**Background**

Builders of warehouse cells buy a robot arm as one unit and add their own conveyors, cabinet and blower. They need a palletizing industrial robot arm, supplied with its floor stand and a vacuum gripper for cartons. We sell about 1,000 a year. We are a foundry and machine shop. We have no machine to finish hardened gear teeth, and none that can mill a piece over 1 m high.

**Goals**

- Carry 180 kg, gripper included, at 2,702 mm from the vertical axis to the wrist centre.
- Pick cartons whose tops lie 0.8 to 2.0 m above the floor and 1.3 to 2.2 m from the vertical axis. Pallets ride on roller tracks.
- Serve pallets all round, with no dead sector.
- Tip the tool face from looking down to level, toward any side.
- Accept a load centred 250 mm in front of the tool face and 150 mm off its axis.
- Turn the main axes at 100°/s or more, and each wrist axis at 150°/s when it moves alone.
- Return to a point within 0.5 mm.
- Lift 25 kg cartons with tops of 380 x 280 mm at 0.3 bar of suction. Some picks leave part of the gripper uncovered.

**Constraints**

- Floor area: 1,750 mm square. M20 floor anchors.
- Mass with stand and gripper: 2,000 kg at most.
- The arm's foot must also fit customers' plinths: eight M20 at (±280, ±230) and (±230, ±280) mm.
- Tool face: ISO 9409-1-125-6-M10.
- Suction hose: 44 mm bore, 52 mm outside.
- Supply: three-phase 400 V, 5 kW on average. Connections that can't be swapped.
- Indoor carton dust and splashes, three shifts, IP54.
- Factory cost: 30,000 euros, without cabinet and blower.

## Design

**What the load asks of each joint**

The load weighs 180 x 9.81 = 1,766 N. With the tool face looking level, its centre lies up to 498 mm from the bend axis: 225 mm to the tool face, 250 mm beyond it and 150 mm to the side. That gives 1,766 x 0.498 = 880 N m on bend or roll. The tilting parts add some 30 N m.

At the elbow the lever grows to 1.76 m, so the load makes 3,110 N m. Wrist and forearm, estimated at 73 and 27 kg, bring it to about 4,180 N m.

At full reach the load's centre lies up to 2.87 m from the shoulder and makes 5,080 N m. The links add an estimated 4,640 N m, so the shoulder must hold about 9,700 N m.

**Six axes on a high stand**

A four-axis arm with parallel rods would be simpler, but it keeps the tool face level with the floor and can't tip it. So I use six axes in series.

From the wrist centre to a carton's top, flange and gripper take up 600 mm. The wrist must therefore work from 1.4 to 2.6 m above the floor. The links are 1,150 mm, then 300 mm of offset and 1,225 mm of forearm, which make 1,261 mm in a straight line. With the shoulder at its 76° limit, the reach is 325 + 1,116 + 1,261 = 2,702 mm.

Bolted to the floor, the arm would have its shoulder at 650 mm. For the highest, farthest carton the wrist would then be 2,705 mm from it, and the links span only 2,411 mm. A pedestal of 1,250 mm puts the shoulder at 1,900 mm, near the middle of the band.

The pedestal's legs splay from 1,220 mm to 1,564 mm over the feet. At rest the arm tilts it with about 11,800 N m. A mass of 1,720 kg resists with 13,200 N m over a half width of 782 mm. Straight legs would give only 10,500. Hard stops still need the twelve floor anchors.

**Holding up the shoulder**

A 4.4 kW motor gives 28.4 N m. Through a ratio of 203, at 80%, that is 4,610 N m, less than half of what the shoulder must hold. A counterweight on a 0.5 m lever would need some 1,080 kg to supply 5,300 N m, which breaks the mass limit. A gas spring weighs 40 kg. It pulls 37 kN on a 145 mm crank and takes 5,300 N m at full reach. The motor is left with about 4,400 N m. That reserve is thin.

The spring also tilts the shoulder reducer's bearings. I estimate 13,300 N m with the swing's share, against 15,000 allowed.

**Main drives**

Cost decides the motors: one 4.4 kW type for all three main axes and one 2.5 kW type for the wrist, instead of six fitted sizes.

| Axis | Ratio | Rated N m | Speed |
|---|---|---|---|
| Swing | 144 | 3,250 | 125°/s |
| Shoulder | 203 | 4,610 | 115°/s |
| Elbow | 192 | 4,360 | 125°/s |

All reducers are bought cycloidal units whose own bearings carry the next link. The swing reducer is hollow, and a 4:1 gear pair drives it from the side, so that the cables can rise through its middle.

A fixed swing stop would leave a dead sector as wide as stop and lug. A lever that flips over lets the turret pass half a turn each way first. Polyurethane buffers end shoulder and elbow 3° beyond their software limits.

**Wrist motors at the elbow**

Motors at the wrist would save three shafts. But their 22 kg at 1.26 m adds 270 N m to an elbow with about 180 N m in hand. So they sit at the elbow and drive through three concentric shafts: tubes of 45 and 30 mm, and a 15 mm bar.

Each motor stands 68 mm from the forearm's axis. The closest two are 104 mm apart, which leaves 4 mm between 100 mm motors.

Roll and bend are rated at 1,000 N m and twist at 620. The shafts couple the axes: when roll turns, the bend and twist motors must turn along, and the controller has to compensate.

**Castings, plate and gears**

At 1,000 a year, patterns and core boxes pay for themselves. The base is grey iron. Turret, lower arm, wrist fork and tilting housing are ductile iron. Elbow housing and forearm are aluminium A356, because their weight loads the shoulder. Castings carry draft, and 3 or 4 mm of stock on most machined faces. The lower arm's long core rests in two 84 mm holes, which lids close.

The lower arm is a closed oval with 13 mm walls. Take its slimmest section as a plain ellipse, and load it with the shoulder's whole peak of 11,500 N m plus the spring's 5,300. The stress is 16,800 N m / 591,000 mm³ = 28 MPa. The common grade 400-15 yields at 250.

The pedestal is S235 plate, cut, bent once for each leg and welded, with a 30 mm top. We can't mill it after welding, so the base is shimmed on the rolled face.

Gears are hobbed from 16MnCr5 and case-hardened. Their flanks go out for honing. The mitre gears are bought in lapped pairs and set with shims.

**Picking up a carton**

The gripper has 54 suction holes of 24 mm. At 0.3 bar they pull 54 x 452 mm² x 0.03 N/mm² = 730 N, three times a 25 kg carton's weight. The outer holes span 344 x 224 mm, inside the smallest top. A self-closing valve behind each hole shuts those left uncovered.

The chamber hangs on four shoulder screws inside rubber springs. Each spring is preloaded with 7 mm x 100 N/mm = 700 N, so the gripper gives only when it is run hard onto a carton.

**Cables and hose**

Three different sockets at the base's rear take main power, wrist power and encoder signals, so no cable fits the wrong one. The harness rises through an 86 mm bore in the swing axis, then follows the lower arm in conduit. A small board in the base shares out the encoder lines and holds the cell that keeps their turn counts.

An axis that reads another's encoder can run away and hit someone. Numbers alone don't stop a wrong plug, so each of the board's six encoder plugs and its header have a coding key in a slot of their own. The encoder plugs at the swing and shoulder motors are alike too, and from their branch either lead reaches both motors. So a glued sleeve, 90 mm from the branch, binds the shoulder motor's encoder lead to its power lead, which is too short for the swing motor. Beyond the sleeve, 85 mm of power lead and 110 mm of encoder lead are free. Together they make 195 mm, and the swing motor's encoder socket is 326 mm from the shoulder motor's power socket, more than the two plugs can make up.

At the elbow only length keeps like plugs apart. The elbow's encoder lead is 13 mm too short for the roll motor, and the bend motor's power lead 20 mm too short for the twist motor. A plug can make that up, so these need coding, which isn't in the model yet.

The suction hose runs outside. It is clamped at the turret and slides through three rings. With it fitted, the cell must keep each wrist axis within a quarter turn.

**Assembly and service**

The swing unit is built first and set on the pedestal. Then come the shoulder drive, lower arm, elbow unit, and forearm with its shafts. The wrist is built and shimmed on a bench. It slides onto the shafts' splines and comes off again with twelve screws. The balancer is pinned without pressure and charged afterwards. A hatch under the base reaches the harness and the swing reducer's screws. Pins through reamed holes set each axis to zero.

**Check against the brief**

- 180 kg at 2,702 mm: the reach is met, the load is to be tested. By calculation shoulder and elbow have 5% or less in hand on estimated link masses; weigh the links before release and measure both motors' currents. Heavier links would need higher ratios.
- Carton band: met. With the gripper straight down, the lowest carton top in reach is about 0.32 m above the floor. The bottom layer of thin cartons on a floor-standing pallet is out of reach.
- All-round service: met, ±180°.
- Tipping to level: partly missed. In the carton band the tool face can look outward and sideways. It can look back toward the column only where the forearm hangs 50° or more below level, since bend ends at 130°. With the hose fitted, the quarter turn rules that out unless the forearm hangs straight down or further, and it rules out looking outward once the forearm hangs past straight down. A cure would take a wrist with more bend and another path for the hose, so I ask the buyer: must any cell tip cartons toward the column, or outward when close to it?
- Load centre: to be tested. By calculation it takes about 910 of 1,000 N m, but the three wrist reducers are rated above usual units of their size, so the supplier must vouch for them.
- Speeds: the gearing gives 115°/s at the slowest main axis (100 asked) and 175°/s at the slowest wrist axis (150 asked). But with full load at full reach, 100°/s takes 9.6 kW from the shoulder's 4.4 kW motor; check its short-time torque curve before release.
- Return within 0.5 mm: to be tested.
- Cartons of 25 kg: straight lift met, 730 N against 245. Swung at 125°/s, 2.2 m out, a carton pulls sideways with 260 N, which takes a friction of 0.54 at the foam: measure it, or limit the swing.
- Partly covered picks: not shown. The weight alone takes 19 holes; work out how many a moving carton needs. Valve leakage is to be tested.
- Floor area: met, 1,564 mm square of 1,750.
- Mass: met. The budget is 1,720 kg, and the link estimates add up to about 1,795, of 2,000 allowed.
- Plinth pattern, anchors and hose: met, with eight M20 as given, 26 mm anchor holes and 44/52 mm hose.
- Tool face: met. Screws, pilot, pin and the outside of 160 mm follow the standard. The twist reducer would need only 144 mm, but a tool that centres on the flange's outside wouldn't fit that. At 130° of bend, the edge of the fork's neck lies 90.5 mm off the tool's axis and 4 mm behind the flange. From the flange's radius of 80 mm that leaves √(10.5² + 4²) = 11 mm.
- Connections: partly open. The cabinet's three cables have different sockets, the board's encoder plugs have coding keys, and the shoulder motor's bound leads can't reach the swing motor. The elbow's branch isn't safe yet.
- 400 V: met. 5 kW average: to be tested.
- IP54 and three-shift life: to be tested, once bearing lives and the castings' fatigue are calculated.
- 30,000 euros: not costed, and open until it is. Two motor types, castings and a welded plate pedestal serve it.

**Tipping toward the column**

The model that follows has neither a wrist with more bend nor another path for the hose. The buyer's answer on tipping is needed before its release, as it may change the fork's casting.

design.py (build123d, millimetres) builds the pieces and their assembly, and ends with product, the parts list, where each made piece names the folder of its shop programs. Its other words: bodies: what moves as one, the first standing still; joins: how the copies of a body hold; joints: a tree, each at 0 in the pose drawn; stops: copies that meet at the end of a range; loops: pins that close a linkage; couples: gears, screws, belts and cables; followers: pushed along until they touch; cables: drawn only; order: each copy with the way it comes from, and how far; show: about six seconds of the product at work; stands: false if it is held, hung or bolted down; mounted: what a wall, door or bench holds; pushed: stays until it is moved on; carries: the load of its use; yearly: how many are made in a year; spec: the ratings, loads, sizes and flows of such a product; drives: what moves each axis; tools: tool points with their payload; harnesses: wires and cables with their ends, holds and runs, cut to length. Part 1 of 4:

FILE: design.py
"""Six-axis palletizing arm, 180 kg at 2702 mm, on its pedestal, with a vacuum area gripper."""

import math
from functools import cache, partial
from typing import NamedTuple

from build123d import *


# ---------------------------------------------------------------- kinds of sizes

WAYS = {"+X": (1, 0, 0), "-X": (-1, 0, 0), "+Y": (0, 1, 0), "-Y": (0, -1, 0), "+Z": (0, 0, 1), "-Z": (0, 0, -1)}
CENTRE = ((0, 0),)
PITCH = {3: 0.5, 4: 0.7, 5: 0.8, 6: 1, 8: 1.25, 10: 1.5, 12: 1.75, 16: 2, 20: 2.5}
TAP_DRILL = {3: 2.5, 4: 3.3, 5: 4.2, 6: 5, 8: 6.8, 10: 8.5, 12: 10.2, 16: 14, 20: 17.5}
CLEARANCE = {3: 3.4, 4: 4.5, 5: 5.5, 6: 6.6, 8: 9, 10: 11, 12: 13.5, 16: 17.5, 20: 22}
HEAD = {3: 5.5, 4: 7, 5: 8.5, 6: 10, 8: 13, 10: 16, 12: 18, 16: 24, 20: 30}
HEX_KEY = {3: 2.5, 4: 3, 5: 4, 6: 5, 8: 6, 10: 8, 12: 10, 16: 14, 20: 17}
JOURNAL, HOUSING, SLIDING = 0.01, -0.02, 0.02  # a bearing's seats over its own sizes: k5 on a shaft, N7 in a bore, H7 where the outer ring slides in
SPLINE, SPLINE_PLAY, RELIEF, RELIEF_UNDER = 0.5, 0.03, 6.5, 2.4


def facing(way, x=0, y=0, z=0):
    """The plane through a point that looks along an axis."""
    return Plane((x, y, z), (0, 0, 1) if "X" in way else (1, 0, 0), WAYS[way])


def spun(plane, angle):
    return Plane(plane.location * Rot(0, 0, angle))


def flipped(plane):
    return Plane(plane.origin, plane.x_dir, -plane.z_dir)


def shifted(plane, x, y):
    return Plane(plane.location * Pos(x, y))


def polar(r, angle, x=0, y=0):
    return x + r * math.cos(math.radians(angle)), y + r * math.sin(math.radians(angle))


def circle_of(count, pcd, start=0):
    return tuple(polar(pcd / 2, start + k * 360 / count) for k in range(count))


def groups_of(count, pcd, step, middles):
    """A reducer carrier's screws stand in groups between its crankshafts."""
    return tuple(polar(pcd / 2, middle + step * (k - (count - 1) / 2)) for middle in middles for k in range(count))


class Cut(NamedTuple):
    """A machined feature; the plane looks out of the metal.
    Above the plane, depth high: flat (d by core), face (a disc), spigot (a ring round a boss of diameter core), back (the same, behind a flange).
    Below it: seat (a bore with a lead-in; its floor is open to core), sink (flat bottom), slot (d wide and core long, along x, with a lead-in), drill, ream, tap (with its pitch, if it is fine)."""
    kind: str
    at: Plane
    d: float
    depth: float
    core: float = 0
    spots: tuple = CENTRE
    pitch: float = 0


class Bolts(NamedTuple):
    """A set of socket screws; the plane is the joint face, and looks toward their heads. On aluminium each has a hard, captive washer."""
    at: Plane
    spots: tuple
    size: int
    length: float
    grip: float
    washer: float = 0

    def tapped(self):
        return Cut("tap", self.at, self.size, self.length - self.grip - self.washer + 2 * PITCH[self.size], spots=self.spots)

    def clear(self, at=None):
        return Cut("drill", (at or self.at).offset(self.grip), CLEARANCE[self.size], self.grip + 0.5, spots=self.spots)

    def sunk(self, depth, at=None, d=None):
        return Cut("sink", (at or self.at).offset(self.grip + depth), d or HEAD[self.size] + 2, depth, spots=self.spots)


class Dowels(NamedTuple):
    """Pins that lie half in each of two pieces; the plane is the joint face, and looks out of the piece that they are pressed into."""
    at: Plane
    spots: tuple
    d: float = 10
    length: float = 20

    def tight(self, at=None):
        return Cut("ream", at or self.at, self.d, self.length / 2, spots=self.spots)

    def mating(self, at=None):
        return Cut("ream", flipped(at or self.at), self.d, self.length / 2 + 1, spots=tuple((x, -y) for x, y in self.spots))

    def slot(self, at=None):
        """In place of the last pin's mating hole. It points at the pilot or the other pin, so that this one only clocks the piece."""
        x, y = self.spots[-1]
        return Cut("slot", flipped(spun(shifted(at or self.at, x, y), math.degrees(math.atan2(y, x)))), self.d, self.length / 2 + 1, self.d + SLOT_PLAY)


class Round(NamedTuple):
    """A turned piece along z from start: steps (diameter, up to z), outside and inside; sharp: the diameter of necks that have no lead-in."""
    start: float
    outside: tuple
    inside: tuple = ()
    sharp: float = 0

    @property
    def end(self):
        return self.outside[-1][1]

    @property
    def splines(self):
        """Diameter, from and to of each spline: it runs from the nearer end to its relief."""
        reliefs = [(round(a[0]), a[1], b[1]) for a, b in zip(self.outside, self.outside[1:]) if math.isclose(b[1] - a[1], RELIEF) and b[0] < a[0]]
        return [(d, self.start, z0) if z0 - self.start < self.end - z1 else (d, z1, self.end) for d, z0, z1 in reliefs]


def relief(d, z):
    """The steps of a splined shaft up to the end of a relief that begins at z."""
    return (d, z), (round(d) - RELIEF_UNDER, z + RELIEF)


def ring_groove(d, z):
    """The same for the groove of a snap ring."""
    root, wide = SNAP_RINGS[round(d)]
    return (d, z - 0.05), (root, z + wide + 0.05)


def bore_groove(d, z):
    root, wide = BORE_RINGS[round(d)]
    return (d, z - 0.05), (root, z + wide + 0.05)


class Key(NamedTuple):
    """A parallel key, DIN 6885, and how deep it lies in its shaft."""
    w: float
    h: float
    length: float
    sunk: float

    def reach(self, d):
        return d / 2 - self.sunk + self.h + 0.3


class Gear(NamedTuple):
    """A spur gear along z: teeth from z0 to z1, and hub steps (diameter, length) going out from them below and above. Without a key its bore is splined; recess: diameter and depth, in its upper end."""
    module: float
    teeth: int
    bore: float
    key: Key | None
    z0: float
    z1: float
    below: tuple = ()
    above: tuple = ()
    recess: tuple = ()

    @property
    def radius(self):
        return self.module * self.teeth / 2

    @property
    def blank(self):
        steps, low, high = [(self.module * (self.teeth + 2), self.z1)], self.z0, self.z1
        for d, length in self.below:
            steps, low = [(d, low), *steps], low - length
        for d, length in self.above:
            steps, high = [*steps, (d, high + length)], high + length
        bore = self.bore if self.key else self.bore - 4 * SPLINE
        return Round(low, tuple(steps), ((bore, high - self.recess[1]), (self.recess[0], high)) if self.recess else ((bore, high),))


class Mitre(NamedTuple):
    """A mitre gear with a splined bore; front, clip (the face that its snap ring bears on), spline (where that ends) and back (behind its shim) are measured from the apex."""
    module: float
    teeth: int
    bore: float
    face: float
    front: float
    clip: float
    spline: float
    back: float
    hub: float
    shim: float


class Motor(NamedTuple):
    """A servo motor with brake and absolute encoder; its face is z = 0 and its shaft points to +z."""
    square: float
    length: float
    flange: float
    pilot: float
    pcd: float
    screw: int
    shaft: float
    shoulder: float
    reach: float
    end_screw: int
    key: Key
    sockets: tuple  # power, then encoder: diameter, and the mouth's x, y, z

    def bolts(self, at):
        return Bolts(at, circle_of(4, self.pcd, 45), self.screw, {12: 35, 6: 20}[self.screw], self.flange)


class Reducer(NamedTuple):
    """A cycloidal reducer; z = 0 is the back of its case flange, and its carrier's face is at z = face."""
    flange_d: float
    flange: float
    body: float
    back: float
    face: float
    carrier: float
    pilot: float
    bore: float
    case_spots: tuple
    case_screw: int
    spots: tuple
    screw: int
    dowel: tuple = ()

    @property
    def dowels(self):
        return Dowels(facing("+Z", z=self.face), self.dowel)


# ---------------------------------------------------------------- axes and pose

SHOULDER_OUT, SHOULDER_UP, LOWER_ARM, ELBOW_OFFSET, FOREARM, WRIST = 325, 650, 1150, 300, 1225, 225
BASE_YAW, GRIPPER_YAW = -138, 4
POSE = {"swing": 7, "shoulder": 41, "elbow": 20, "roll": 0, "twist": 0}
POSE["bend"] = 90 - POSE["shoulder"] - POSE["elbow"]
RANGE = {"swing": (-180, 180), "shoulder": (-60, 76), "elbow": (-90, 86), "roll": (-360, 360), "bend": (-130, 130), "twist": (-360, 360)}  # positive is forward and down
OVERRUN = 3  # from these software limits to the stops of the three main axes
STOCK, LEAD_IN = 4, 0.5  # machining stock on castings; chamfer on every fit
EDGE_BREAK = 0.3  # on the cut edges of the large plates and castings, which are drawn sharp
SLOT_PLAY = 2  # a dowel's slot is H7 wide, and so much longer
BACKLASH = 0.02  # in modules, off each gear; the hardened flanks go out to be honed, as the shop has no machine for it

# ---------------------------------------------------------------- bought units

KEY_6, KEY_10 = Key(6, 6, 28, 3.5), Key(10, 8, 36, 5)
BEARINGS = {
    "6202": (15, 35, 11), "NJ202": (15, 35, 11), "6902": (15, 28, 7), "6205": (25, 52, 15), "6905": (25, 42, 9), "6306": (30, 72, 19), "6906": (30, 47, 9),
    "6909": (45, 68, 12), "6910": (50, 72, 12), "6824": (120, 150, 16)}
BALL_PLAY = {15: "C4", 25: "C4", 30: "C4", 45: "C3", 50: "C3", 120: "CN"}  # clearance group by bore, which leaves play when both rings are pressed
BEARING_FLOAT = 0.5  # behind an outer ring that slides in its seat
PILOT_PLAY, SHIM = 0.2, 1  # of the large reducers' pilots; the middle size of the shims that set the mitre gears
CORD, CORD_GROOVE, O_RINGS = 3, (4, 2.4), {"tube": 94.5, "pilot": 124.5, "swing": 229.5}  # BS 4518, squeezed 20%; each lies inside its circle of screws
NEEDLES = {"HK1512": (15, 21, 12), "HK3012": (30, 37, 12), "HK3512": (35, 42, 12)}
SNAP_RINGS = {15: (14.3, 1), 20: (19.2, 1.2), 30: (29.2, 1.5), 45: (44.2, 1.5)}  # groove and thickness
BORE_RINGS = {28: (29.4, 1.2), 35: (37, 1.5), 47: (49.5, 1.75)}  # DIN 472
MAIN_MOTOR = Motor(180, 213, 18, 114.3, 200, 12, 35, 8, 68, 8, KEY_10, ((27, 106, 22, -123), (15, 100, -22, -173)))
WRIST_MOTOR = Motor(100, 180, 10, 95, 115, 6, 22, 5, 45, 6, KEY_6, ((20, 63, 14, -85), (15, 61, -14, -115)))
SHOULDER_REDUCER = Reducer(395, 30, 353, 32, 108, 315, 120, 55, circle_of(24, 374), 12, groups_of(8, 250, 14.5, (100, 280)), 16, (polar(125, 35),))
ELBOW_REDUCER = Reducer(325, 30, 284, 28, 97, 245, 120, 55, circle_of(16, 304), 12, groups_of(5, 170, 24, (90, 270)), 16, ((100, 0),))
ROLL_REDUCER = Reducer(189, 22, 160, 22, 55, 136, 80, 60, circle_of(12, 175, 15), 8, groups_of(5, 104, 24, (90, 270)), 12, ((-54, 0),))
BEND_REDUCER = ROLL_REDUCER._replace(bore=30)
TWIST_REDUCER = Reducer(150, 14, 122, 22, 35, 112, 60, 22, circle_of(12, 137, 15), 6, circle_of(12, 98, 15), 8)

# ---------------------------------------------------------------- pedestal

PEDESTAL_HIGH, PEDESTAL_TOP, PEDESTAL_FOOT, PEDESTAL_WINDOW, PEDESTAL_APRON = 1250, 1220, 1540, 770, 100
TOP_PLATE, SIDE_PLATE, FOOT_PLATE = 30, 6, 15
FOOT_SIZE, FOOT_LAND = 480, 12
ANCHORS = ((-200, -200), (-200, 180), (180, -200))  # for M20 floor anchors
LEG_HIGH = PEDESTAL_HIGH - TOP_PLATE - FOOT_PLATE
LEG_TOP, LEG_FOOT = PEDESTAL_TOP / 2 - SIDE_PLATE, PEDESTAL_FOOT / 2 - SIDE_PLATE  # from the middle to the side plates' inner faces
SPLAY = math.degrees(math.atan2(LEG_FOOT - LEG_TOP, LEG_HIGH))
LEG_BEND = 8
HATCH, HATCH_LID, LID_SHEET = 420, 500, 3  # opens the base from below, for the harness and the swing reducer's screws
HATCH_BOLTS = Bolts(facing("-Z", z=-TOP_PLATE), circle_of(6, 470), 6, 12, LID_SHEET)

# ---------------------------------------------------------------- base and swing axis

BASE_HALF, BASE_LOBE, BASE_FOOT, BASE_HIGH, BASE_TOP, BASE_REAR, BASE_WALL = 312.5, 190, 25, 160, 205, -470, 14
BASE_RING, BASE_CEILING = 434, 172
GUSSET_AT, GUSSET = 280, ((-40, 50, 22), (150, 174, 28))  # four gussets carry the ring to the walls' inner corners: radius, then height, length and width at each end
SWING_NECK, SWING_FOOT_TOP, SWING_FLANGE_D, SWING_FLANGE, SWING_SEAT = 390, 228, 520, 272, 298
SWING_BODY, SWING_TOP, SWING_CORE, SWING_BORE, SWING_PILOT = 440, 355, 340, 137, 200
BASE_BOLTS = Bolts(facing("+Z"), tuple((sx * x, sy * y) for sx in (1, -1) for sy in (1, -1) for x, y in ((280, 230), (230, 280))), 20, 50, BASE_FOOT - 2)
BASE_DOWELS = Dowels(facing("+Z"), ((240, 240), (-240, -240)), 16, 40)
SWING_CARRIER_BOLTS = Bolts(facing("-Z", z=BASE_TOP), circle_of(12, 290, 15), 16, 60, BASE_TOP - BASE_CEILING)
SWING_CASE_BOLTS = Bolts(facing("-Z", z=SWING_SEAT), circle_of(24, 485, 7.5), 12, 35, 13)
TUBE_D, TUBE_BORE, TUBE_SEAL, TUBE_TOP = 100, 86, 188, 448  # its seat in the base; the top of its O-ring's groove
CABLE_TUBE = Round(BASE_CEILING - 6, ((126, BASE_CEILING), (TUBE_D - 0.06, TUBE_SEAL - CORD_GROOVE[0]), (TUBE_D - 2 * CORD_GROOVE[1], TUBE_SEAL), (TUBE_D - 0.06, 199), (95, TUBE_TOP)), ((TUBE_BORE, TUBE_TOP),))
TUBE_BOLTS = Bolts(facing("-Z", z=BASE_CEILING), circle_of(4, 114, 45), 5, 12, 6)
PANEL = facing("-X", BASE_REAR, 0, 104)  # the connector plate's seat
PANEL_SIZE, PANEL_WINDOW, PANEL_SHEET = (160, 320), (120, 280), 4
PANEL_BOLTS = Bolts(PANEL, tuple((x, y) for x in (-70, 70) for y in (-148, -50, 50, 148)), 6, 12, PANEL_SHEET)
POWER_SOCKETS = {"Main": (112, "16B", 82, 103, 40), "Wrist": (54, "10B", 60, 83, 16)}  # place, size to EN 175301-801, length of its cut-out, pitch of its screws, amps a contact
POWER_WIDE, POWER_WINDOW, POWER_ROWS = 43, 35, 32  # across both: flange, cut-out, screws
SOCKET_AT, SOCKET_D, SOCKET_FLANGE, SOCKET_DEEP, SOCKET_PINS = (0, -112), 38, 51, 14, circle_of(12, 24) + circle_of(6, 12) + CENTRE  # the encoders': shell size 24
SOCKET_SPOTS = tuple((x, y) for x in (-20, 20) for y in (-20, 20))
BOARD_SIZE, BOARD_AT, BOARD_SHEET, BOARD_LIFT = (110, 96), (0, -35), 1.6, 10
BOARD_SPOTS = tuple((x, y) for x in (-50, 50) for y in (-43, 43))
CELL_AT, CELL_PEGS = (-26, 14), ((2.75, 6), (49.25, -6))  # an AA holder
LOCK_WASHER, LUG = 0.7, 1
EARTH_BOLTS = {"pedestal": Bolts(facing("+Z", -385, 120), CENTRE, 6, 12, LOCK_WASHER + LUG), "base": Bolts(facing("-Z", -350, 60, BASE_CEILING), CENTRE, 6, 12, LOCK_WASHER + LUG)}
ZERO_BLOCK, ZERO_AT, ZERO_PIN = (66, 36, 40), (-209, 170), 10
ZERO_BOLTS = Bolts(facing("+Z", *ZERO_AT, BASE_HIGH + 2), ((-20, 0), (20, 0)), 10, 40, 29)
ZERO_DOWEL = Dowels(ZERO_BOLTS.at, CENTRE)
STOP_BLOCK, STOP_FLOOR, STOP_PIVOT, STOP_PIN, STOP_LINE = (86, 130, 50), 6, 24, (16, 80), spun(Plane.XY, 15)  # the swing stop, behind the reducer
STOP_BOLTS = Bolts(shifted(STOP_LINE.offset(BASE_TOP - 2), -288, 0), tuple((x, y) for x in (-28, 28) for y in (-48, 48)), 12, 50, 30)
LEVER_PLATE, LEVER_HEEL, LEVER_LEAN, LEVER_BLADE = 25, 60, 35, ((24, 42, 20), (13, 115, 12))

# ---------------------------------------------------------------- turret

DECK_D, DECK_UNDER, DECK, GEAR_ROOF, TURRET_TOP = 580, 352, 380, 406, 440
CENTRE_GEAR = Gear(3, 96, 120, KEY_10, 373, 399, ((146, 16), (130, 2)), ((146, 3), (130, 4)))
SWING_PINION = Gear(3, 24, 35, KEY_10, 39, 69, ((56, 31),))
SWING_MOTOR_ANGLE = 205
SWING_MOTOR_AT = spun(facing("+Z", *polar(CENTRE_GEAR.radius + SWING_PINION.radius, SWING_MOTOR_ANGLE), TURRET_TOP), SWING_MOTOR_ANGLE + 90)
SHOULDER_SEAT, WALL_BEHIND, MOTOR_BEHIND = 10, 54, 66  # the reducer's flange; behind it the wall, and the motor's pad, deep enough for blind threads
SHOULDER_AT = facing("+Y", SHOULDER_OUT, SHOULDER_SEAT, SHOULDER_UP)
SHOULDER_MOTOR_AT = spun(flipped(SHOULDER_AT).offset(MOTOR_BEHIND), 180)
SHOULDER_CASE_BOLTS = Bolts(SHOULDER_AT, SHOULDER_REDUCER.case_spots, 12, 50, SHOULDER_REDUCER.flange)
CHEEK = ((14, 222, 280), (-40, 222, 278), (-95, 216, 262), (-135, 207, 243), (-160, 194, 222))  # y, radius round the shoulder, toe on the deck
CHEEK_POCKET, CHEEK_WALL = 330, 22
TRUNNION, BALANCER_Y, CRANK, CRANK_LEAD = (-320, 675), 220, 145, 10  # the crank leads, so that the spring pulls less with the arm leaning back
CRADLE_GAP, CRADLE_WALL = 196, 24
CRADLE_BACK = ((-258, DECK_UNDER), (-262, 470, 200), (-308, 580, 120), (-382, 632, 50), (-374, 734, 50), (-278, 740, 50))
TRUNNION_BOLTS = [Bolts(facing(way, TRUNNION[0], BALANCER_Y, TRUNNION[1]).offset(CRADLE_GAP / 2 + CRADLE_WALL + 2), circle_of(4, 64, 45), 8, 20, 8) for way in ("+Y", "-Y")]
TRUNNION_PIN = Round(-60, ((39.97, 0), (84, 8)))
CRANK_AT = shifted(spun(facing("+Y", y=BALANCER_Y - 21), CRANK_LEAD), -CRANK, 0)
CRANK_SEAT, CRANK_DEEP, CRANK_JOURNAL, CRANK_BOSS = 56, 56, 60, 94  # the pin is pressed in, 0.07 tight
CRANK_PIN = Round(-CRANK_DEEP, ((CRANK_SEAT + 0.07, 0), (CRANK_JOURNAL - 0.03, 41.5), (90, 52)))
CRANK_BOLTS = Bolts(CRANK_AT.offset(-CRANK_DEEP - 1), circle_of(3, 30), 10, 120, 98)
BALANCER_D, BALANCER_BACK, BALANCER_FRONT, BALANCER_ROD = 184, -135, 330, 45
BALANCER_NOSE, BALANCER_TAPER = 116, 200  # its nose clears the lower arm when that lies in its rear buffer
BALANCER_WIDE, TRUNNION_PLAY = 190, 0.5  # it stands clear of the cradle's cast faces, and the pins' ends hold it sideways
SWING_DOG = (268, 66, 40)  # the lug that meets the stop lever: radius, length, width
TUBE_COVER = Round(0, ((150, 5), (118, 30)), ((108, 22), (64, 30)))
TUBE_COVER_BOLTS = Bolts(facing("+Z", z=TURRET_TOP), circle_of(4, 136, 70), 5, 12, 5)
GLAND_HIGH, GLAND_BORE, GLAND_BOLTS = 14, 38, Bolts(facing("+Z", z=TUBE_COVER.end), circle_of(4, 84, 25), 5, 12, 5)

# ---------------------------------------------------------------- lower arm

ARM_ROWS = (  # along the arm, half its depth, inner side, outer side
    (0, 184, 32, 164), (115, 186, 8, 198), (230, 173, -20, 224), (345, 156, -30, 240), (460, 146, -14, 252), (575, 140, 10, 266),
    (690, 136, 34, 280), (805, 135, 54, 296), (920, 141, 78, 312), (1035, 154, 120, 322), (1150, 160, 182, 304))
ARM_TIP = ((LOWER_ARM - 200, 328), (LOWER_ARM + 200, 272))  # the outer face falls toward the tip
ARM_FULLNESS, ARM_WALL = 2.7, 13
SHOULDER_FACE = SHOULDER_SEAT + SHOULDER_REDUCER.face
ELBOW_SEAT = 125
ELBOW_FACE = ELBOW_SEAT + ELBOW_REDUCER.face
LOWER_HUB, LOWER_HUB_Y, LOWER_RECESS = 434, (18, 180), 316
UPPER_HUB, UPPER_HUB_Y, UPPER_RECESS = 352, (175, 330), 284
SHOULDER_BOLTS = Bolts(facing("+Y", 0, SHOULDER_FACE, 0), SHOULDER_REDUCER.spots, 16, 50, 24)
ELBOW_BOLTS = Bolts(facing("+Y", 0, ELBOW_FACE, LOWER_ARM), ELBOW_REDUCER.spots, 16, 45, 20)
CAP_SHEET, CAP_DISH = 1.5, ((0, 0), (104, 0, 60), (139, 16))
CAP_BOLT = Bolts(facing("+Y", 0, ELBOW_FACE + 38, LOWER_ARM), CENTRE, 6, 12, CAP_SHEET)
CORE_HOLE, CORE_LID = 84, 124
CORE_LID_BOLTS = [Bolts(facing("-Y", 0, y, z), circle_of(4, 106, 45), 6, 12, LID_SHEET) for y, z in ((-34, 400), (16, 690))]
END_BUFFER, END_BUFFER_SPOTS, LUG_THICK = (32, 84, 28), ((0, -22), (0, 22)), 32  # one on the turret and one on the elbow housing, each between two lugs of the arm
STOP_LUG, LUG_PIN, LUG_PIN_AT = ((-45, 0), (10, 0, 3), (3, 26, 10), (-60, 58)), 8, (-13, 13)  # from the middle of the buffer's end; the rear lug takes the zeroing pin
END_STOPS = {"shoulder": (235, 120, 16, -1), "elbow": (200, -70, 168, 1)}  # the buffer's radius, angle and y, and the way that it goes round the arm


def buffer_bolts(axis, centre):
    r, angle, y, _ = END_STOPS[axis]
    return Bolts(shifted(spun(centre.offset(y - centre.origin.Y), angle), r, 0), END_BUFFER_SPOTS, 12, 40, 15)


def lug_corners(axis, end, corners):
    """Round the joint, on the lower arm; end is 0 for the lug that ends the travel backward and 1 for the other."""
    r, angle, _, sense = END_STOPS[axis]
    side = sense * (2 * end - 1)
    angle += sense * RANGE[axis][end] + side * OVERRUN
    return tuple((*polar(side * (END_BUFFER[1] / 2 + v), angle + 90, *polar(r + u, angle)), *radius) for u, v, *radius in corners)


def zero_hole(axis, face, depth):
    """In line on both sides of the joint when it stands at 0."""
    x, y = lug_corners(axis, 0, [LUG_PIN_AT])[0]
    return Cut("ream", shifted(face, x, y * face.z_dir.Y), LUG_PIN, depth)


SHOULDER_BUFFER_BOLTS, SHOULDER_ZERO = buffer_bolts("shoulder", SHOULDER_AT), zero_hole("shoulder", SHOULDER_AT.offset(5), 14)

# ---------------------------------------------------------------- elbow housing and forearm; x runs along the forearm

ELBOW_AT = facing("+Y", 0, ELBOW_SEAT, 0)
ELBOW_MOTOR_AT = spun(flipped(ELBOW_AT).offset(MOTOR_BEHIND), 180)
ELBOW_CASE_BOLTS = Bolts(ELBOW_AT, ELBOW_REDUCER.case_spots, 12, 50, ELBOW_REDUCER.flange)
ELBOW_RING, ELBOW_RIM = 376, 170
ELBOW_BUFFER_BOLTS, ELBOW_ZERO = buffer_bolts("elbow", ELBOW_AT), zero_hole("elbow", facing("+Y", y=ELBOW_RIM + 1), 14)
SHROUD, SHROUD_Y = ((50, -150, 8), (200, -135, 40), (226, -40, 150), (236, 240, 10), (147, 240, 10), (147, 156, 8), (50, 156, 8)), (-55, 98)
SHROUD_POCKETS = (  # the rib between them carries the neck down to the ring
    ((20, -135), (127, -124, 26), (127, 130, 22), (20, 132)), ((150, -118, 10), (180, -115, 14), (202, -37, 130), (209, 96, 24), (152, 96, 24)))
STRAP = (  # a deep web from the ring to the gear case's side, as y and its outline there
    (88, ((50, -140, 20), (194, -128, 40), (219, -40, 150), (228, 345, 16), (165, 345, 30), (-20, 156, 12))),
    (128, ((44, -123, 18), (171, -113, 35), (196, -35, 130), (220, 345, 16), (160, 345, 30), (-26, 168, 12))),
    (162, ((34, -95, 14), (126, -87, 27), (144, -27, 100), (198, 325, 16), (150, 325, 30), (-26, 168, 12))))
SADDLE = ((-50, 40), (-74, 150, 140), (-126, 260), (80, 240), (80, 110), (-36, 110))  # y and z: spreads the neck under the gear case
NECK_CORE, NECK_CORE_X = ((-110, 118), (116, 118, 20), (134, 256, 10), (44, 172, 80), (-110, 172)), (166, 198)  # y and z: leaves a box with walls of 18 and more
WEB_INSIDE = 118
GEAR_CASE_D, GEAR_ROOM_D = 270, 214
MOTOR_FACE, MOUNT_FACE, GEAR_FLOOR, FOREARM_ROOT, ROLL_SEAT = 117, 145, 222, 246, 945
FOREARM_SPIGOT, ROLL_BEARING_AT, BULKHEAD = 130, 229, 868  # the outer tube's rear bearing begins there; its front one ends at the bulkhead's face
RETAINER, RETAINER_BOLTS = (98, 63), Bolts(facing("+X", ROLL_BEARING_AT + 12, 0, ELBOW_OFFSET), circle_of(3, 82, 60), 5, 12, LID_SHEET)
WHEELS = {
    "twist": Gear(2, 36, 15, None, 148, 162, ((30, 3), (25 + JOURNAL, 9))),
    "bend": Gear(2, 41, 30, None, 171, 185),
    "roll": Gear(2, 46, 45, None, 194, 208, (), ((60, 19), (53, 2)))}
OUTBOARD, OUTBOARD_CUP = ("roll", "bend"), "HK3512"  # these pinions reach past their motors' shafts, and run on in needle cups in the gear case's floor


def wrist_pinion(axis):
    wheel, (journal, _, wide) = WHEELS[axis], NEEDLES[OUTBOARD_CUP]
    z0, z1 = wheel.z0 - 1 - MOTOR_FACE, wheel.z1 + 1 - MOTOR_FACE
    gear = Gear(2, 68 - wheel.teeth, WRIST_MOTOR.shaft, KEY_6, z0, z1, ((36, z0 - WRIST_MOTOR.shoulder),))
    return gear._replace(above=((journal, GEAR_FLOOR + wide - 1 - MOTOR_FACE - z1),), recess=(28, 9.5)) if axis in OUTBOARD else gear


PINIONS = {axis: wrist_pinion(axis) for axis in WHEELS}
WRIST_MOTOR_ANGLES = {"twist": (0, -90), "bend": (130, 180), "roll": (-130, 180)}  # round the forearm's axis; the way the sockets face
MOUNT_THICK = MOUNT_FACE - MOTOR_FACE
PINION_ROOM, PINION_ROOM_DEEP = 76, PINIONS["twist"].z1 - MOUNT_THICK + 3  # the gear case's cored wall is milled back round the twist pinion
MOTOR_MOUNT = Round(-2.5, ((GEAR_ROOM_D - PILOT_PLAY / 2, 0), (GEAR_CASE_D, MOUNT_THICK)))
WRIST_MOTORS_AT = {axis: spun(facing("+Z", *polar(WHEELS[axis].radius + PINIONS[axis].radius, angle), MOUNT_THICK), turn) for axis, (angle, turn) in WRIST_MOTOR_ANGLES.items()}
MOUNT_CIRCLE = 122
MOUNT_BOLTS = Bolts(facing("-X", MOUNT_FACE, 0, ELBOW_OFFSET), tuple(polar(MOUNT_CIRCLE, side * angle) for side in (1, -1) for angle in (35, 72, 108, 160)), 8, 35, 19)
MOUNT_DOWEL = Dowels(MOUNT_BOLTS.at, (polar(MOUNT_CIRCLE, 180),))  # between the roll and bend motors, which it clocks to their needle cups
FOREARM_BOLTS = Bolts(facing("+X", FOREARM_ROOT, 0, ELBOW_OFFSET), circle_of(12, 192), 10, 40, 18, 2)
FOREARM_DOWEL = Dowels(FOREARM_BOLTS.at, (polar(88, 15),))
FOREARM_SKIN = ((107, FOREARM_ROOT - STOCK), (107, 266), (82, 267.5, 4), (79, 300, 60), (69, 380, 400), (64, 820, 200), (68, 880, 40), (77, 908, 3), (98, 910), (98, ROLL_SEAT + STOCK))
FOREARM_BOSSES = ((405, 82), (715, 78), (850, 78))  # for a user's brackets: x and top
FOREARM_BORE = 106
ROLL_CASE_BOLTS = Bolts(facing("-X", ROLL_SEAT), ROLL_REDUCER.case_spots, 8, 50, 33, 1.6)
THRUST, THRUST_PLAY = {15: (28, 4), 30: (47, 4)}, 0.2  # needle thrust bearings between the three shafts' rear ends: diameter and width by bore
WRIST_PIN, ROLL_ZERO, BEND_ZERO, TWIST_ZERO = 5, 99, 94, (67.5, 150)  # the wrist's zeroing pin, and how far from each axis it goes in

# ---------------------------------------------------------------- wrist; the origin is where its three axes meet

ROLL_FACE = ROLL_SEAT + ROLL_REDUCER.face - FOREARM
BEND_APEX, TWIST_APEX = -132, -104
BIG_MITRE, SMALL_MITRE = Mitre(2.5, 24, 30, 10, 24, 28, 37, 47, 48, 36), Mitre(2, 20, 15, 9, 14.5, 14.5, 23, 33, 30, 21)
FORK_NECK = ((88, ROLL_FACE - 30), (88, -192, 6), (59, -188, 6), (56, -150, 20), (44, -125))
FORK_NOSE = ((TWIST_APEX, 34), (-150, 50))
LEFT_CHEEK, RIGHT_CHEEK, CHEEK_RIM = ((0, 87), (TWIST_APEX, 54)), ((0, 108), (BEND_APEX, 62)), 12
LEFT_Y, RIGHT_Y = (49, 60, 91), (42, 69, 134)  # inner face, floor of the gear room, rim
COVER_HIGH, COVER_BLEND, COVER_GRIP = 11, 9, 4
BEND_PINION, BEND_WHEEL = Gear(2, 44, 30, None, 114, 128, ((36, 6),)), Gear(2, 88, 20, None, 114, 129)
TWIST_PINION, TWIST_WHEEL = Gear(2, 34, 15, None, 73, 85, ((24, 6), (20, 2))), Gear(2, 70, 15, None, 73, 85, ((24, 6), (20, 2)))


def cartridge_bore(number, lip, mouth, end):
    """The outer bearing is held between a snap ring and the lip."""
    _, d, wide = BEARINGS[number]
    return *bore_groove(d + HOUSING, lip - wide - BORE_RINGS[d][1]), (d + HOUSING, lip), (mouth, end)


def mitre_seat(gear):
    return *ring_groove(gear.bore + JOURNAL, gear.clip - SNAP_RINGS[gear.bore][1]), *relief(gear.bore + JOURNAL, gear.spline)


def stub_sizes(start, mitre, collar, spur, number):
    d, wide = mitre.bore + JOURNAL, BEARINGS[number][2]
    return Round(start, (*mitre_seat(mitre), (d, mitre.back + wide), (collar, spur.blank.start - wide), *relief(d, spur.blank.start), *ring_groove(d, spur.z1), (d, spur.z1 + 4)))


BIG_CARTRIDGE = Round(47, ((65.97, 100), (90, 106), (58, 111)), cartridge_bore("6906", 108, 41, 111))
SMALL_CARTRIDGE = Round(33, ((45 + JOURNAL, 45), (47.97, 60), (74, 65), (42, 68)), cartridge_bore("6202", 65, 29, 68))
BIG_STUB, SMALL_STUB = stub_sizes(24, BIG_MITRE, 35, BEND_PINION, "6906"), stub_sizes(11.5, SMALL_MITRE, 19, TWIST_PINION, "6202")
# Two quills, one in the other, carry the first mitre gears on bearings in the fork; the forearm's shafts slide into their splined sockets.
QUILL_COLLAR, QUILL_BEARING, QUILL_SOCKET = (66, 76), 80, 22  # between the bend quill's own bearings; where the twist quill's bearing begins in it
TWIST_BEARING = QUILL_BEARING + TWIST_APEX - BEND_APEX
BEND_QUILL = Round(BIG_STUB.start, (*mitre_seat(BIG_MITRE), (30 + JOURNAL, QUILL_COLLAR[0]), (40, QUILL_COLLAR[0] + 2), (55, QUILL_COLLAR[1]), (50 + JOURNAL, QUILL_COLLAR[1] + 12), (38, 142)),
                   ((21 + HOUSING, 60), (24, QUILL_BEARING), *bore_groove(28 + HOUSING / 2, QUILL_BEARING + 7), (28.1, 142)))
TWIST_QUILL = Round(SMALL_STUB.start, (*mitre_seat(SMALL_MITRE), *ring_groove(15 + JOURNAL, SMALL_MITRE.back), *ring_groove(15 + JOURNAL, TWIST_BEARING - 1),
                                       (15 + JOURNAL, TWIST_BEARING + 7), (19, TWIST_BEARING + 10), (21, 147)))
BEND_SOCKET, TWIST_SOCKET = (30, BEND_QUILL.end - QUILL_SOCKET, BEND_QUILL.end), (15, TWIST_QUILL.end - QUILL_SOCKET + 4, TWIST_QUILL.end)  # they engage one after the other
SPACER_LONG = QUILL_COLLAR[1] - QUILL_COLLAR[0] - 0.3  # the inner rings always seat on the collar first
BEARING_SPACER = Round(0, ((71.9, SPACER_LONG),), ((65, SPACER_LONG),))  # between the bend quill's outer rings, which the roll reducer's pilot holds in
BIG_CARTRIDGE_BOLTS = Bolts(facing("-Y", BEND_APEX, -100), tuple(polar(39.5, angle) for angle in (70, 180, 290)), 5, 16, 6)
SMALL_CARTRIDGE_BOLTS = [Bolts(facing("+Y", x, LEFT_Y[1]), circle_of(4, 62, 45), 5, 10, 5) for x in (0, TWIST_APEX)]
BEND_AT = facing("+Y", 0, -RIGHT_Y[1] - BEND_REDUCER.flange)
BEND_FACE = BEND_AT.origin.Y + BEND_REDUCER.face
BEND_CASE_BOLTS = Bolts(facing("-Y", 0, -RIGHT_Y[1]), BEND_REDUCER.case_spots, 8, 35, BEND_REDUCER.flange)
ROLL_BOLTS = Bolts(facing("-X", ROLL_FACE), ROLL_REDUCER.spots, 12, 80, 63)
BEND_BOLTS = Bolts(facing("-Y", 0, BEND_FACE), BEND_REDUCER.spots, 12, 80, 63)
TWIST_SEAT, TILT_BARREL, TILT_SIDE = 172, 132, 45
TILT_HEAD = ((40, 30), (40, 120, 14), (52, 131, 30), (76, 143, 8), (76, TWIST_SEAT + 3))  # its neck clears the fork at 130 degrees
TWIST_CASE_BOLTS = Bolts(facing("+X", TWIST_SEAT), TWIST_REDUCER.case_spots, 6, 25, TWIST_REDUCER.flange)


def cover_bolts(cheek, at):
    (x0, r0), (x1, r1) = cheek
    spots = [polar(r0 - CHEEK_RIM / 2, a, x0) for a in (-105, -52, 0, 52, 105)] + [polar(r1 - CHEEK_RIM / 2, a, x1) for a in (110, 180, 250)]
    return Bolts(at, tuple(spots), 5, 12, COVER_GRIP)


LEFT_COVER_BOLTS, RIGHT_COVER_BOLTS = cover_bolts(LEFT_CHEEK, facing("+Y", 0, LEFT_Y[2])), cover_bolts(RIGHT_CHEEK, facing("-Y", 0, -RIGHT_Y[2]))

# ---------------------------------------------------------------- tool flange and gripper; z is measured down from the tool face

FLANGE_BACK = TWIST_SEAT + TWIST_REDUCER.face - WRIST
TOOL_FLANGE = Round(FLANGE_BACK - 12, ((160, 0),), ((126, FLANGE_BACK), (60, -7), (80, 0)))  # ISO 9409-1-125-6-M10
CAP_SEAL, CAP_SEAL_AT = 4, FLANGE_BACK + 1  # shuts the twist reducer's bore, flush with its pilot
FLANGE_BOLTS = Bolts(facing("+Z", z=FLANGE_BACK), TWIST_REDUCER.spots, 8, 20, 9)
ADAPTER_D, ADAPTER_PLATE, ADAPTER_TURN = 164, 16, 15
ADAPTER = Round(-5, ((79.96, 0), (ADAPTER_D, ADAPTER_PLATE)), ((50, ADAPTER_PLATE),))
TOOL_BOLTS = Bolts(facing("+Z"), circle_of(6, 125), 10, 20, 5.5)
DOWEL = (polar(62.5, 90),)
ROD = Round(0, ((22, 135),), ((11, 135),))
SPIDER_AT, SPIDER_PLATE = ADAPTER_PLATE + ROD.end, 12
ROD_BOLTS = Bolts(facing("+Z", z=ADAPTER_PLATE), circle_of(4, 128, -ADAPTER_TURN), 10, 160, ROD.end + SPIDER_PLATE, 2)
BUFFER_D, BUFFER_HIGH, BUFFER_FREE, BUFFER_SPOTS = 30, 38, 45, circle_of(4, 90, 45)
HANGER, HANGER_THREAD, HANGER_TIP, HANGER_HEAD = 16, 12, 18, (24, 11)  # shoulder screws ISO 7379 inside the rubber springs carry the chamber
CHAMBER_AT = SPIDER_AT + SPIDER_PLATE + BUFFER_HIGH
CHAMBER = ((0, 352, 220, 14), (38, 356, 224, 16), (80, 432, 296, 45), (148, 438, 302, 48))  # depth, length, width, corner
CHAMBER_WALL, CHAMBER_ROOF, CHAMBER_RIM, CHAMBER_DEEP = 7, 12, (484, 336, 25), 155
CHAMBER_RIB, CHAMBER_RIBS = (316, 7), (-40, 40)  # they back the valve plate, and leave the air a way round their ends
VALVE_SHEET, FOAM, FOAM_SQUEEZE, FOAM_SIZE = 5, 20, 6, (404, 284, 20)
SUCTION_SPOTS = tuple((40 * (i - 4), 40 * (j - 2.5)) for i in range(9) for j in range(6))
ORIFICE, VALVE_THREAD, SUCTION_HOLE = 3, 8, 24
VALVE_BOLTS = Bolts(facing("+Z", z=CHAMBER_DEEP), (*((x, y) for x in (-180, -60, 60, 180) for y in (-159, 159)), *((x, y) for x in (-231, 231) for y in (-70, 70))), 5, 12, VALVE_SHEET)
HOSE_D, HOSE_BORE, INLET = 52, 44, (-134, 70)
SPIGOT = Round(-36, ((HOSE_BORE, -4), (56, 0), (44.09, CHAMBER_ROOF)), ((38, CHAMBER_ROOF),))
GAUGE_PORTS = [(facing("+Y", x, 111, 27), 18) for x in (-62, 62)]
CARTON = (385, 290, 148)

# ---------------------------------------------------------------- clamps: each stands on a pad, and what it holds runs along the plane's x

HOSE_CLAMP_D, HOSE_CLAMP_WIDE, HOSE_CLAMP_UP, HOSE_CLAMP_SPOTS = 88, 46, 46, ((-33, 0), (33, 0))
GUIDE_BORE = 60  # the three rings on lower arm and forearm let the hose slide
HOSE_PADS = {
    "turret": spun(facing("-Y", -280, BALANCER_Y - CRADLE_GAP / 2 - CRADLE_WALL - 10, 565), 90),
    "arm": spun(facing("+Y", -60, 292, 668), -80),
    "elbow": spun(facing("+Z", 0, 246, LOWER_ARM + 182), -12),
    "forearm": spun(facing("+Z", 545, 12, 76), -30)}
CABLE_CLAMP, CABLE_CLAMP_SPOTS = (28, 68, 49), ((0, -25), (0, 25))
CONDUITS = {"turret": (29, 38), "arm": (23, 30)}  # bore and outside
CABLE_PADS = {
    "base": facing("-Z", -170, 0, 88),
    "swing": spun(facing("-X", 94, -105, 600), -55),
    "shoulder": spun(facing("-Y", SHOULDER_OUT - 32, -164, SHOULDER_UP + 178), 88),
    "arm low": spun(facing("-Y", -80, 4, 585), 90),
    "arm high": spun(facing("-Y", -80, 37, 785), 90)}
BRACKET_SHEET, BRACKET_BEND, BRACKET_WIDE, BRACKET_RISE, BRACKET_STEP, BRACKET_ENDS = 6, 8, 60, 110, 150, (-40, 226)
BRACKET_BOLTS = Bolts(facing("-Y", 0, SHROUD_Y[0] - 2), ((213, -16), (213, 16)), 8, 20, BRACKET_SHEET)
CABLE_PADS["elbow"] = spun(BRACKET_BOLTS.at.offset(BRACKET_RISE + BRACKET_SHEET), 90)


def hose_bolts(pad):
    return Bolts(HOSE_PADS[pad], HOSE_CLAMP_SPOTS, 8, 20, 9)


def cable_bolts(pad):
    return Bolts(CABLE_PADS[pad], CABLE_CLAMP_SPOTS, 6, 55, CABLE_CLAMP[2])


# ---------------------------------------------------------------- machining of the castings and plates

def hose_pad_cuts(pad):
    return [Cut("flat", HOSE_PADS[pad], 100, STOCK + 1, 46), hose_bolts(pad).tapped()]


def cable_pad_cuts(pad):
    return [Cut("flat", CABLE_PADS[pad], 40, STOCK + 1, 84), cable_bolts(pad).tapped()]


def motor_seat(at, depth):
    return [Cut("face", at, 250, STOCK + 1, 100), Cut("seat", at, MAIN_MOTOR.pilot, depth, MAIN_MOTOR.pilot), MAIN_MOTOR.bolts(at).tapped()]


def buffer_seat(bolts):
    return [Cut("flat", bolts.at, END_BUFFER[0] + 12, STOCK + 1, END_BUFFER[1] + 14), bolts.tapped()._replace(depth=32)]


def plug_port(at, depth):
    """M10 x 1, for a plug to DIN 908 or a grease nipple."""
    return [Cut("sink", at.offset(8), 18, 8), Cut("drill", at, 9, depth), Cut("tap", at, 10, 11 if depth > 16 else depth - 2, pitch=1)]


GREASE = {  # an inlet and an outlet for each gear room: the plug's face, and the way to the room
    "base": [(facing("-Z", 80, 0, BASE_CEILING), 28)],  # the lowest point of the swing reducer's room
    "turret": [(facing("+Z", *polar(125, 75), 422), 20), (facing("+Z", *polar(125, 280), 422), 20), *((facing("-Y", SHOULDER_OUT, SHOULDER_SEAT - WALL_BEHIND, SHOULDER_UP + z), 22) for z in (138, -138))],
    "elbow": [*((shifted(ELBOW_MOTOR_AT, *spot), 38) for spot in ((110, 0), (0, 110))), (facing("+Z", 190, 0, ELBOW_OFFSET + 133), 40), (facing("-Y", 190, -133, ELBOW_OFFSET), 40)],
    "forearm": [(facing(way, BULKHEAD + 18).offset(67), 20) for way in ("+Z", "-Z")],  # roll reducer
    "fork": [*((facing(way, 0, y).offset(r), 16) for y, r in ((-112, 106), (76, 85)) for way in ("+Z", "-Z")), (facing("+Z", -165).offset(54), 24), (facing("-Z", -112).offset(35), 16)],  # both cheeks, and the nose
    "tilt": [(facing(way, x, y).offset(r), depth) for x, y, r, depth in ((0, 15, 63, 36), (100, 0, 37, 14)) for way in ("+Z", "-Z")]}  # last mitre pair, twist reducer

TABLE_HOLES = Cut("drill", facing("+Z", z=BASE_FOOT), 6, BASE_FOOT + STOCK + 1, spots=circle_of(4, 796, 45))  # they hold the casting to the machine's table
BASE_CUTS = [
    Cut("flat", facing("-Z", (BASE_REAR + BASE_HALF) / 2), BASE_HALF - BASE_REAR + 20, STOCK + 1, BASE_HALF + 28, ((0, -150), (0, 150))),
    Cut("face", TUBE_BOLTS.at, 134, STOCK + 1, 88), TUBE_BOLTS.tapped(), *cable_pad_cuts("base"), Cut("face", EARTH_BOLTS["base"].at, 36, STOCK + 1), EARTH_BOLTS["base"].tapped(),
    Cut("face", facing("+Z", z=BASE_TOP), BASE_RING + 10, STOCK + 1, 186),
    Cut("seat", facing("+Z", z=BASE_TOP), SWING_PILOT, 6, 88), Cut("seat", facing("+Z", z=BASE_TOP - 6), TUBE_D, 29, TUBE_D),
    Cut("flat", ZERO_BOLTS.at, 78, STOCK + 1, 46), ZERO_BOLTS.tapped(), ZERO_DOWEL.tight(),
    *(cut._replace(depth=BASE_FOOT + 1) for cut in (BASE_DOWELS._replace(spots=BASE_DOWELS.spots[:1]).mating(), BASE_DOWELS.slot())),
    Cut("flat", STOP_BOLTS.at, STOP_BLOCK[0] + 14, STOCK + 1, STOP_BLOCK[1] + 14), STOP_BOLTS.tapped(),
    SWING_CARRIER_BOLTS.sunk(STOCK + 1), SWING_CARRIER_BOLTS.clear(), BASE_BOLTS.sunk(3, d=40), Cut("drill", facing("-Z"), CLEARANCE[BASE_BOLTS.size], BASE_FOOT + 1, spots=BASE_BOLTS.spots),
    Cut("flat", PANEL, PANEL_SIZE[0] + 14, STOCK + 1, PANEL_SIZE[1] + 14), PANEL_BOLTS.tapped(), *(cut for port in GREASE["base"] for cut in plug_port(*port))]
TURRET_CUTS = [
    Cut("face", SWING_CASE_BOLTS.at, SWING_FLANGE_D + 2, STOCK + 1, 426), Cut("seat", SWING_CASE_BOLTS.at, SWING_BODY, 32, SWING_BODY), SWING_CASE_BOLTS.tapped(),
    Cut("seat", facing("-Z", z=GEAR_ROOF), 150 + SLIDING, 16 + BEARING_FLOAT, 108), Cut("seat", facing("-Z", z=GEAR_ROOF + 16 + BEARING_FLOAT), 132, 3, 108),
    Cut("face", facing("+Z", z=TURRET_TOP), 154, STOCK + 1, 108), Cut("seat", facing("+Z", z=TURRET_TOP), 120, 20, 120), TUBE_COVER_BOLTS.tapped(), *motor_seat(SWING_MOTOR_AT, 36),
    Cut("face", SHOULDER_AT, 420, STOCK + 1, 341), Cut("seat", SHOULDER_AT, SHOULDER_REDUCER.body, 36, 320), SHOULDER_CASE_BOLTS.tapped(), *buffer_seat(SHOULDER_BUFFER_BOLTS), SHOULDER_ZERO,
    *motor_seat(SHOULDER_MOTOR_AT, 32),
    *(cut for bolts in TRUNNION_BOLTS for cut in (Cut("face", bolts.at, 100, STOCK + 1), Cut("seat", bolts.at, 40, CRADLE_WALL + 4, 40), bolts.tapped())),
    *hose_pad_cuts("turret"), cable_bolts("swing").tapped(), *cable_pad_cuts("shoulder"), *(cut for port in GREASE["turret"] for cut in plug_port(*port)),
    Cut("ream", facing("+Z", *ZERO_AT, DECK), ZERO_PIN, 50)]  # over the zero block when the swing axis is at 0
ARM_CUTS = [
    *(cut for bolts, unit in ((SHOULDER_BOLTS, SHOULDER_REDUCER), (ELBOW_BOLTS, ELBOW_REDUCER)) for cut in (
        Cut("face", flipped(bolts.at), unit.carrier + 9, STOCK + 1, 108), Cut("seat", flipped(bolts.at), unit.pilot, 7), unit.dowels.slot(bolts.at), bolts.sunk(STOCK), bolts.clear())),
    zero_hole("shoulder", facing("-Y", y=LOWER_HUB_Y[0]), LUG_THICK + 3), zero_hole("elbow", facing("-Y", 0, UPPER_HUB_Y[0], LOWER_ARM), LUG_THICK + 3),
    Cut("face", CRANK_AT, CRANK_BOSS + 12, 20), Cut("seat", CRANK_AT, CRANK_SEAT, CRANK_DEEP + 1), CRANK_BOLTS.tapped()._replace(depth=28), Cut("face", CAP_BOLT.at, 50, STOCK + 1), CAP_BOLT.tapped(),
    *(cut for bolts in CORE_LID_BOLTS for cut in (Cut("face", bolts.at, CORE_LID + 12, STOCK + 1, 76), bolts.tapped())),
    *hose_pad_cuts("arm"), hose_bolts("elbow").tapped(), *cable_pad_cuts("arm low"), *cable_pad_cuts("arm high")]
OUTBOARD_AT = {axis: shifted(MOUNT_BOLTS.at.offset(MOUNT_FACE - GEAR_FLOOR), *tuple(WRIST_MOTORS_AT[axis].origin)[:2]) for axis in OUTBOARD}

ELBOW_CUTS = [
    Cut("face", ELBOW_AT, 330, STOCK + 1, 272), Cut("seat", ELBOW_AT, ELBOW_REDUCER.body, 32, 252), ELBOW_CASE_BOLTS.tapped(), *buffer_seat(ELBOW_BUFFER_BOLTS), ELBOW_ZERO, *motor_seat(ELBOW_MOTOR_AT, 36),
    Cut("flat", BRACKET_BOLTS.at, 50, STOCK + 1, 76, ((213, 0),)), BRACKET_BOLTS.tapped(),
    Cut("face", FOREARM_BOLTS.at, 232, STOCK + 1, 118), Cut("seat", FOREARM_BOLTS.at, FOREARM_SPIGOT, 5, 56),
    Cut("seat", FOREARM_BOLTS.at.offset(-5), 68 + HOUSING, 12, 56), Cut("seat", FOREARM_BOLTS.at.offset(-17), 63, 10, 63), FOREARM_BOLTS.tapped(), FOREARM_DOWEL.tight(), RETAINER_BOLTS.tapped(),
    Cut("face", MOUNT_BOLTS.at, GEAR_CASE_D + 2, STOCK + 1, 192), Cut("seat", MOUNT_BOLTS.at, GEAR_ROOM_D, 5, 192), MOUNT_BOLTS.tapped(), MOUNT_DOWEL.tight(),
    Cut("face", shifted(MOUNT_BOLTS.at.offset(-PINION_ROOM_DEEP), *tuple(WRIST_MOTORS_AT["twist"].origin)[:2]), PINION_ROOM, PINION_ROOM_DEEP, 44),
    *(cut for at in OUTBOARD_AT.values() for cut in (Cut("face", at, 47, 7), Cut("seat", at, NEEDLES[OUTBOARD_CUP][1] + 2 * HOUSING, NEEDLES[OUTBOARD_CUP][2]))),
    *(cut for port in GREASE["elbow"] for cut in plug_port(*port))]
FOREARM_CUTS = [
    Cut("face", facing("-X", FOREARM_ROOT - 4), 146, STOCK + 1, 100), Cut("spigot", facing("-X", FOREARM_ROOT), 220, STOCK + 1, FOREARM_SPIGOT - PILOT_PLAY / 2),
    Cut("drill", facing("-X", FOREARM_ROOT), 11, 22, spots=FOREARM_BOLTS.spots), Cut("back", facing("+X", FOREARM_ROOT + FOREARM_BOLTS.grip), 220, 6, 171), FOREARM_DOWEL.mating(facing("+X", FOREARM_ROOT)),
    Cut("face", facing("+X", ROLL_SEAT), 218, STOCK + 1, 148), Cut("seat", facing("+X", ROLL_SEAT), ROLL_REDUCER.body, 24, 100), Cut("ream", facing("+X", ROLL_SEAT, -ROLL_ZERO), WRIST_PIN, 36),
    Cut("face", facing("+X", BULKHEAD), 84, STOCK + 1, 52), Cut("seat", facing("+X", BULKHEAD), 68 + HOUSING, 13, 52),
    Cut("drill", facing("+X", ROLL_SEAT), 9, 36, spots=ROLL_CASE_BOLTS.spots), Cut("back", ROLL_CASE_BOLTS.at.offset(ROLL_CASE_BOLTS.grip), 218, 6, 158), *hose_pad_cuts("forearm"),
    *(cut for port in GREASE["forearm"] for cut in plug_port(*port))]
FORK_CUTS = [
    Cut("face", ROLL_BOLTS.at, 150, STOCK, 60), Cut("seat", ROLL_BOLTS.at, ROLL_REDUCER.pilot, 6, 60), Cut("seat", ROLL_BOLTS.at.offset(-6), 72 + HOUSING, 40, 60), ROLL_BOLTS.tapped(),
    ROLL_REDUCER.dowels.slot(flipped(ROLL_BOLTS.at)), Cut("ream", facing("-X", FORK_NECK[0][1], -ROLL_ZERO), WRIST_PIN, 20), Cut("ream", facing("+Y", BEND_ZERO, LEFT_Y[0] + 16), WRIST_PIN, 17),
    Cut("flat", LEFT_COVER_BOLTS.at, 260, STOCK, 180, ((-40, 0),)), LEFT_COVER_BOLTS.tapped(),
    *(cut for bolts, depth in zip(SMALL_CARTRIDGE_BOLTS, (13, 46)) for cut in (Cut("face", bolts.at, 78, STOCK, 36), Cut("seat", bolts.at, 48, depth, 48), bolts.tapped())),
    Cut("flat", RIGHT_COVER_BOLTS.at, 310, STOCK, 224, ((-43, 0),)), RIGHT_COVER_BOLTS.tapped(),
    Cut("face", BEND_CASE_BOLTS.at, 191, STOCK, 148), Cut("seat", BEND_CASE_BOLTS.at, BEND_REDUCER.body, 35, 130), BEND_CASE_BOLTS.tapped(),
    Cut("face", BIG_CARTRIDGE_BOLTS.at, 94, STOCK, 54), Cut("seat", BIG_CARTRIDGE_BOLTS.at, 66, 82, 66), BIG_CARTRIDGE_BOLTS.tapped(),
    *(cut for port in GREASE["fork"] for cut in plug_port(*port))]
TILT_CUTS = [
    Cut("face", BEND_BOLTS.at.offset(2), 222, STOCK, 130),  # the neck's side, where it sweeps over the bend reducer's case and the fork's cheek
    Cut("face", BEND_BOLTS.at, 142, STOCK + 1), Cut("seat", BEND_BOLTS.at, BEND_REDUCER.pilot, 6), BEND_BOLTS.tapped(), BEND_REDUCER.dowels.slot(flipped(BEND_BOLTS.at)),
    Cut("seat", facing("+Y", 0, TILT_SIDE), 68 + HOUSING, 12, 52), Cut("ream", facing("+Y", BEND_ZERO, TILT_SIDE), WRIST_PIN, 9),
    Cut("face", TWIST_CASE_BOLTS.at, 158, STOCK, 110), Cut("seat", TWIST_CASE_BOLTS.at, TWIST_REDUCER.body, 24, 46),
    Cut("seat", facing("+X", 58), 52 + HOUSING, 25, 42), TWIST_CASE_BOLTS.tapped(), Cut("ream", TWIST_CASE_BOLTS.at, WRIST_PIN, 36, spots=(polar(*TWIST_ZERO),)),
    *(cut for port in GREASE["tilt"] for cut in plug_port(*port))]
MOUNT_CUTS = [
    Cut("seat", facing("-Z", z=MOTOR_MOUNT.start), 42 + HOUSING, 11.5), Cut("sink", facing("-Z", z=9), 36, 1), MOUNT_BOLTS.sunk(9, Plane.XY), MOUNT_BOLTS.clear(Plane.XY), MOUNT_DOWEL.slot(Plane.XY),
    *(cut for at in WRIST_MOTORS_AT.values() for cut in (Cut("seat", at, WRIST_MOTOR.pilot, 4), Cut("seat", at.offset(-4), 70, 27), WRIST_MOTOR.bolts(at).tapped()))]
FLANGE_CUTS = [FLANGE_BOLTS.sunk(9), FLANGE_BOLTS.clear(), TOOL_BOLTS.tapped(), Cut("ream", Plane.XY, 10, 10, spots=DOWEL),
               Cut("ream", Plane.XY, WRIST_PIN, 1 - TOOL_FLANGE.start, spots=(polar(TWIST_ZERO[0], TWIST_ZERO[1] + GRIPPER_YAW - ADAPTER_TURN - BASE_YAW - POSE["swing"]),))]
ADAPTER_CUTS = [TOOL_BOLTS.sunk(10.5, d=17), TOOL_BOLTS.clear(), ROD_BOLTS.tapped()._replace(depth=ADAPTER_PLATE + 4),
                Cut("slot", spun(shifted(ROD_BOLTS.at, *DOWEL[0]), 90), 10, ADAPTER_PLATE + 1, 10 + SLOT_PLAY)]
CHAMBER_CUTS = [
    Cut("flat", VALVE_BOLTS.at, CHAMBER_RIM[0] + 10, STOCK, CHAMBER_RIM[1] + 10), VALVE_BOLTS.tapped(),
    Cut("flat", facing("-Z"), CHAMBER[0][1] + 10, STOCK, CHAMBER[0][2] + 10), Cut("seat", facing("-Z", *INLET), 44, CHAMBER_ROOF + 1),
    Cut("tap", facing("-Z"), HANGER_THREAD, HANGER_TIP + 3, spots=BUFFER_SPOTS), *(cut for port in GAUGE_PORTS for cut in plug_port(*port))]


# ---------------------------------------------------------------- features

def outline(corners):
    """A sketch through corners (x, y) or (x, y, radius)."""
    with BuildSketch() as sketch:
        with BuildLine():
            Polyline(*(corner[:2] for corner in corners), close=True)
        make_face()
        for x, y, *radius in corners:
            if radius:
                fillet(sketch.vertices().sort_by_distance((x, y, 0))[0], radius[0])
    return sketch.sketch


def oblong(length, width, radius, x=0, y=0):
    with BuildSketch() as sketch:
        with Locations((x, y)):
            RectangleRounded(length, width, radius)
    return sketch.sketch


def long_hole(length, width):
    with BuildSketch() as sketch:
        SlotOverall(length, width)
    return sketch.sketch


def discs(d, spots=CENTRE):
    with BuildSketch() as sketch:
        with Locations(*spots):
            Circle(d / 2)
    return sketch.sketch


def pear(ends, inset=0):
    """Two circles (x, radius) on the x axis, the first on the right, with their tangents."""
    (x0, r0), (x1, r1) = ((x, r - inset) for x, r in ends)
    angle = math.degrees(math.acos((r1 - r0) / (x0 - x1)))
    with BuildSketch() as sketch:
        with BuildLine():
            ThreePointArc(polar(r0, -angle, x0), (x0 + r0, 0), polar(r0, angle, x0))
            Line(polar(r0, angle, x0), polar(r1, angle, x1))
            ThreePointArc(polar(r1, angle, x1), (x1 - r1, 0), polar(r1, -angle, x1))
            Line(polar(r1, -angle, x1), polar(r0, -angle, x0))
        make_face()
    return sketch.sketch


def slab(sketch, z0, z1, at=Plane.XY, mode=Mode.ADD, taper=0, edges=(0, 0)):
    """Extrudes a sketch from z0 to z1 over a plane; edges rounds its first and its last rim."""
    with BuildPart() as feature:
        extrude(sketch.moved(Pos(0, 0, z0)), abs(z1 - z0), dir=(0, 0, 1 if z1 > z0 else -1), taper=taper)
        for z, radius in zip((z0, z1), edges):
            if radius:
                fillet(feature.edges().filter_by_position(Axis.Z, z - 0.01, z + 0.01), radius)
    return add(feature.part.moved(at.location), mode=mode)


def turned(profile, at=Plane.XY, mode=Mode.ADD):
    """Revolves corners (r, z) or (r, z, radius) about a plane's normal."""
    half = Plane(at.origin, at.x_dir, -at.y_dir).location * outline(profile)
    return revolve(half, Axis(at.origin, at.z_dir), mode=mode)


def barrel(skin, at=Plane.XY, mode=Mode.ADD):
    """The same, solid to the axis."""
    return turned(((0, skin[0][1]), *skin, (0, skin[-1][1])), at, mode)
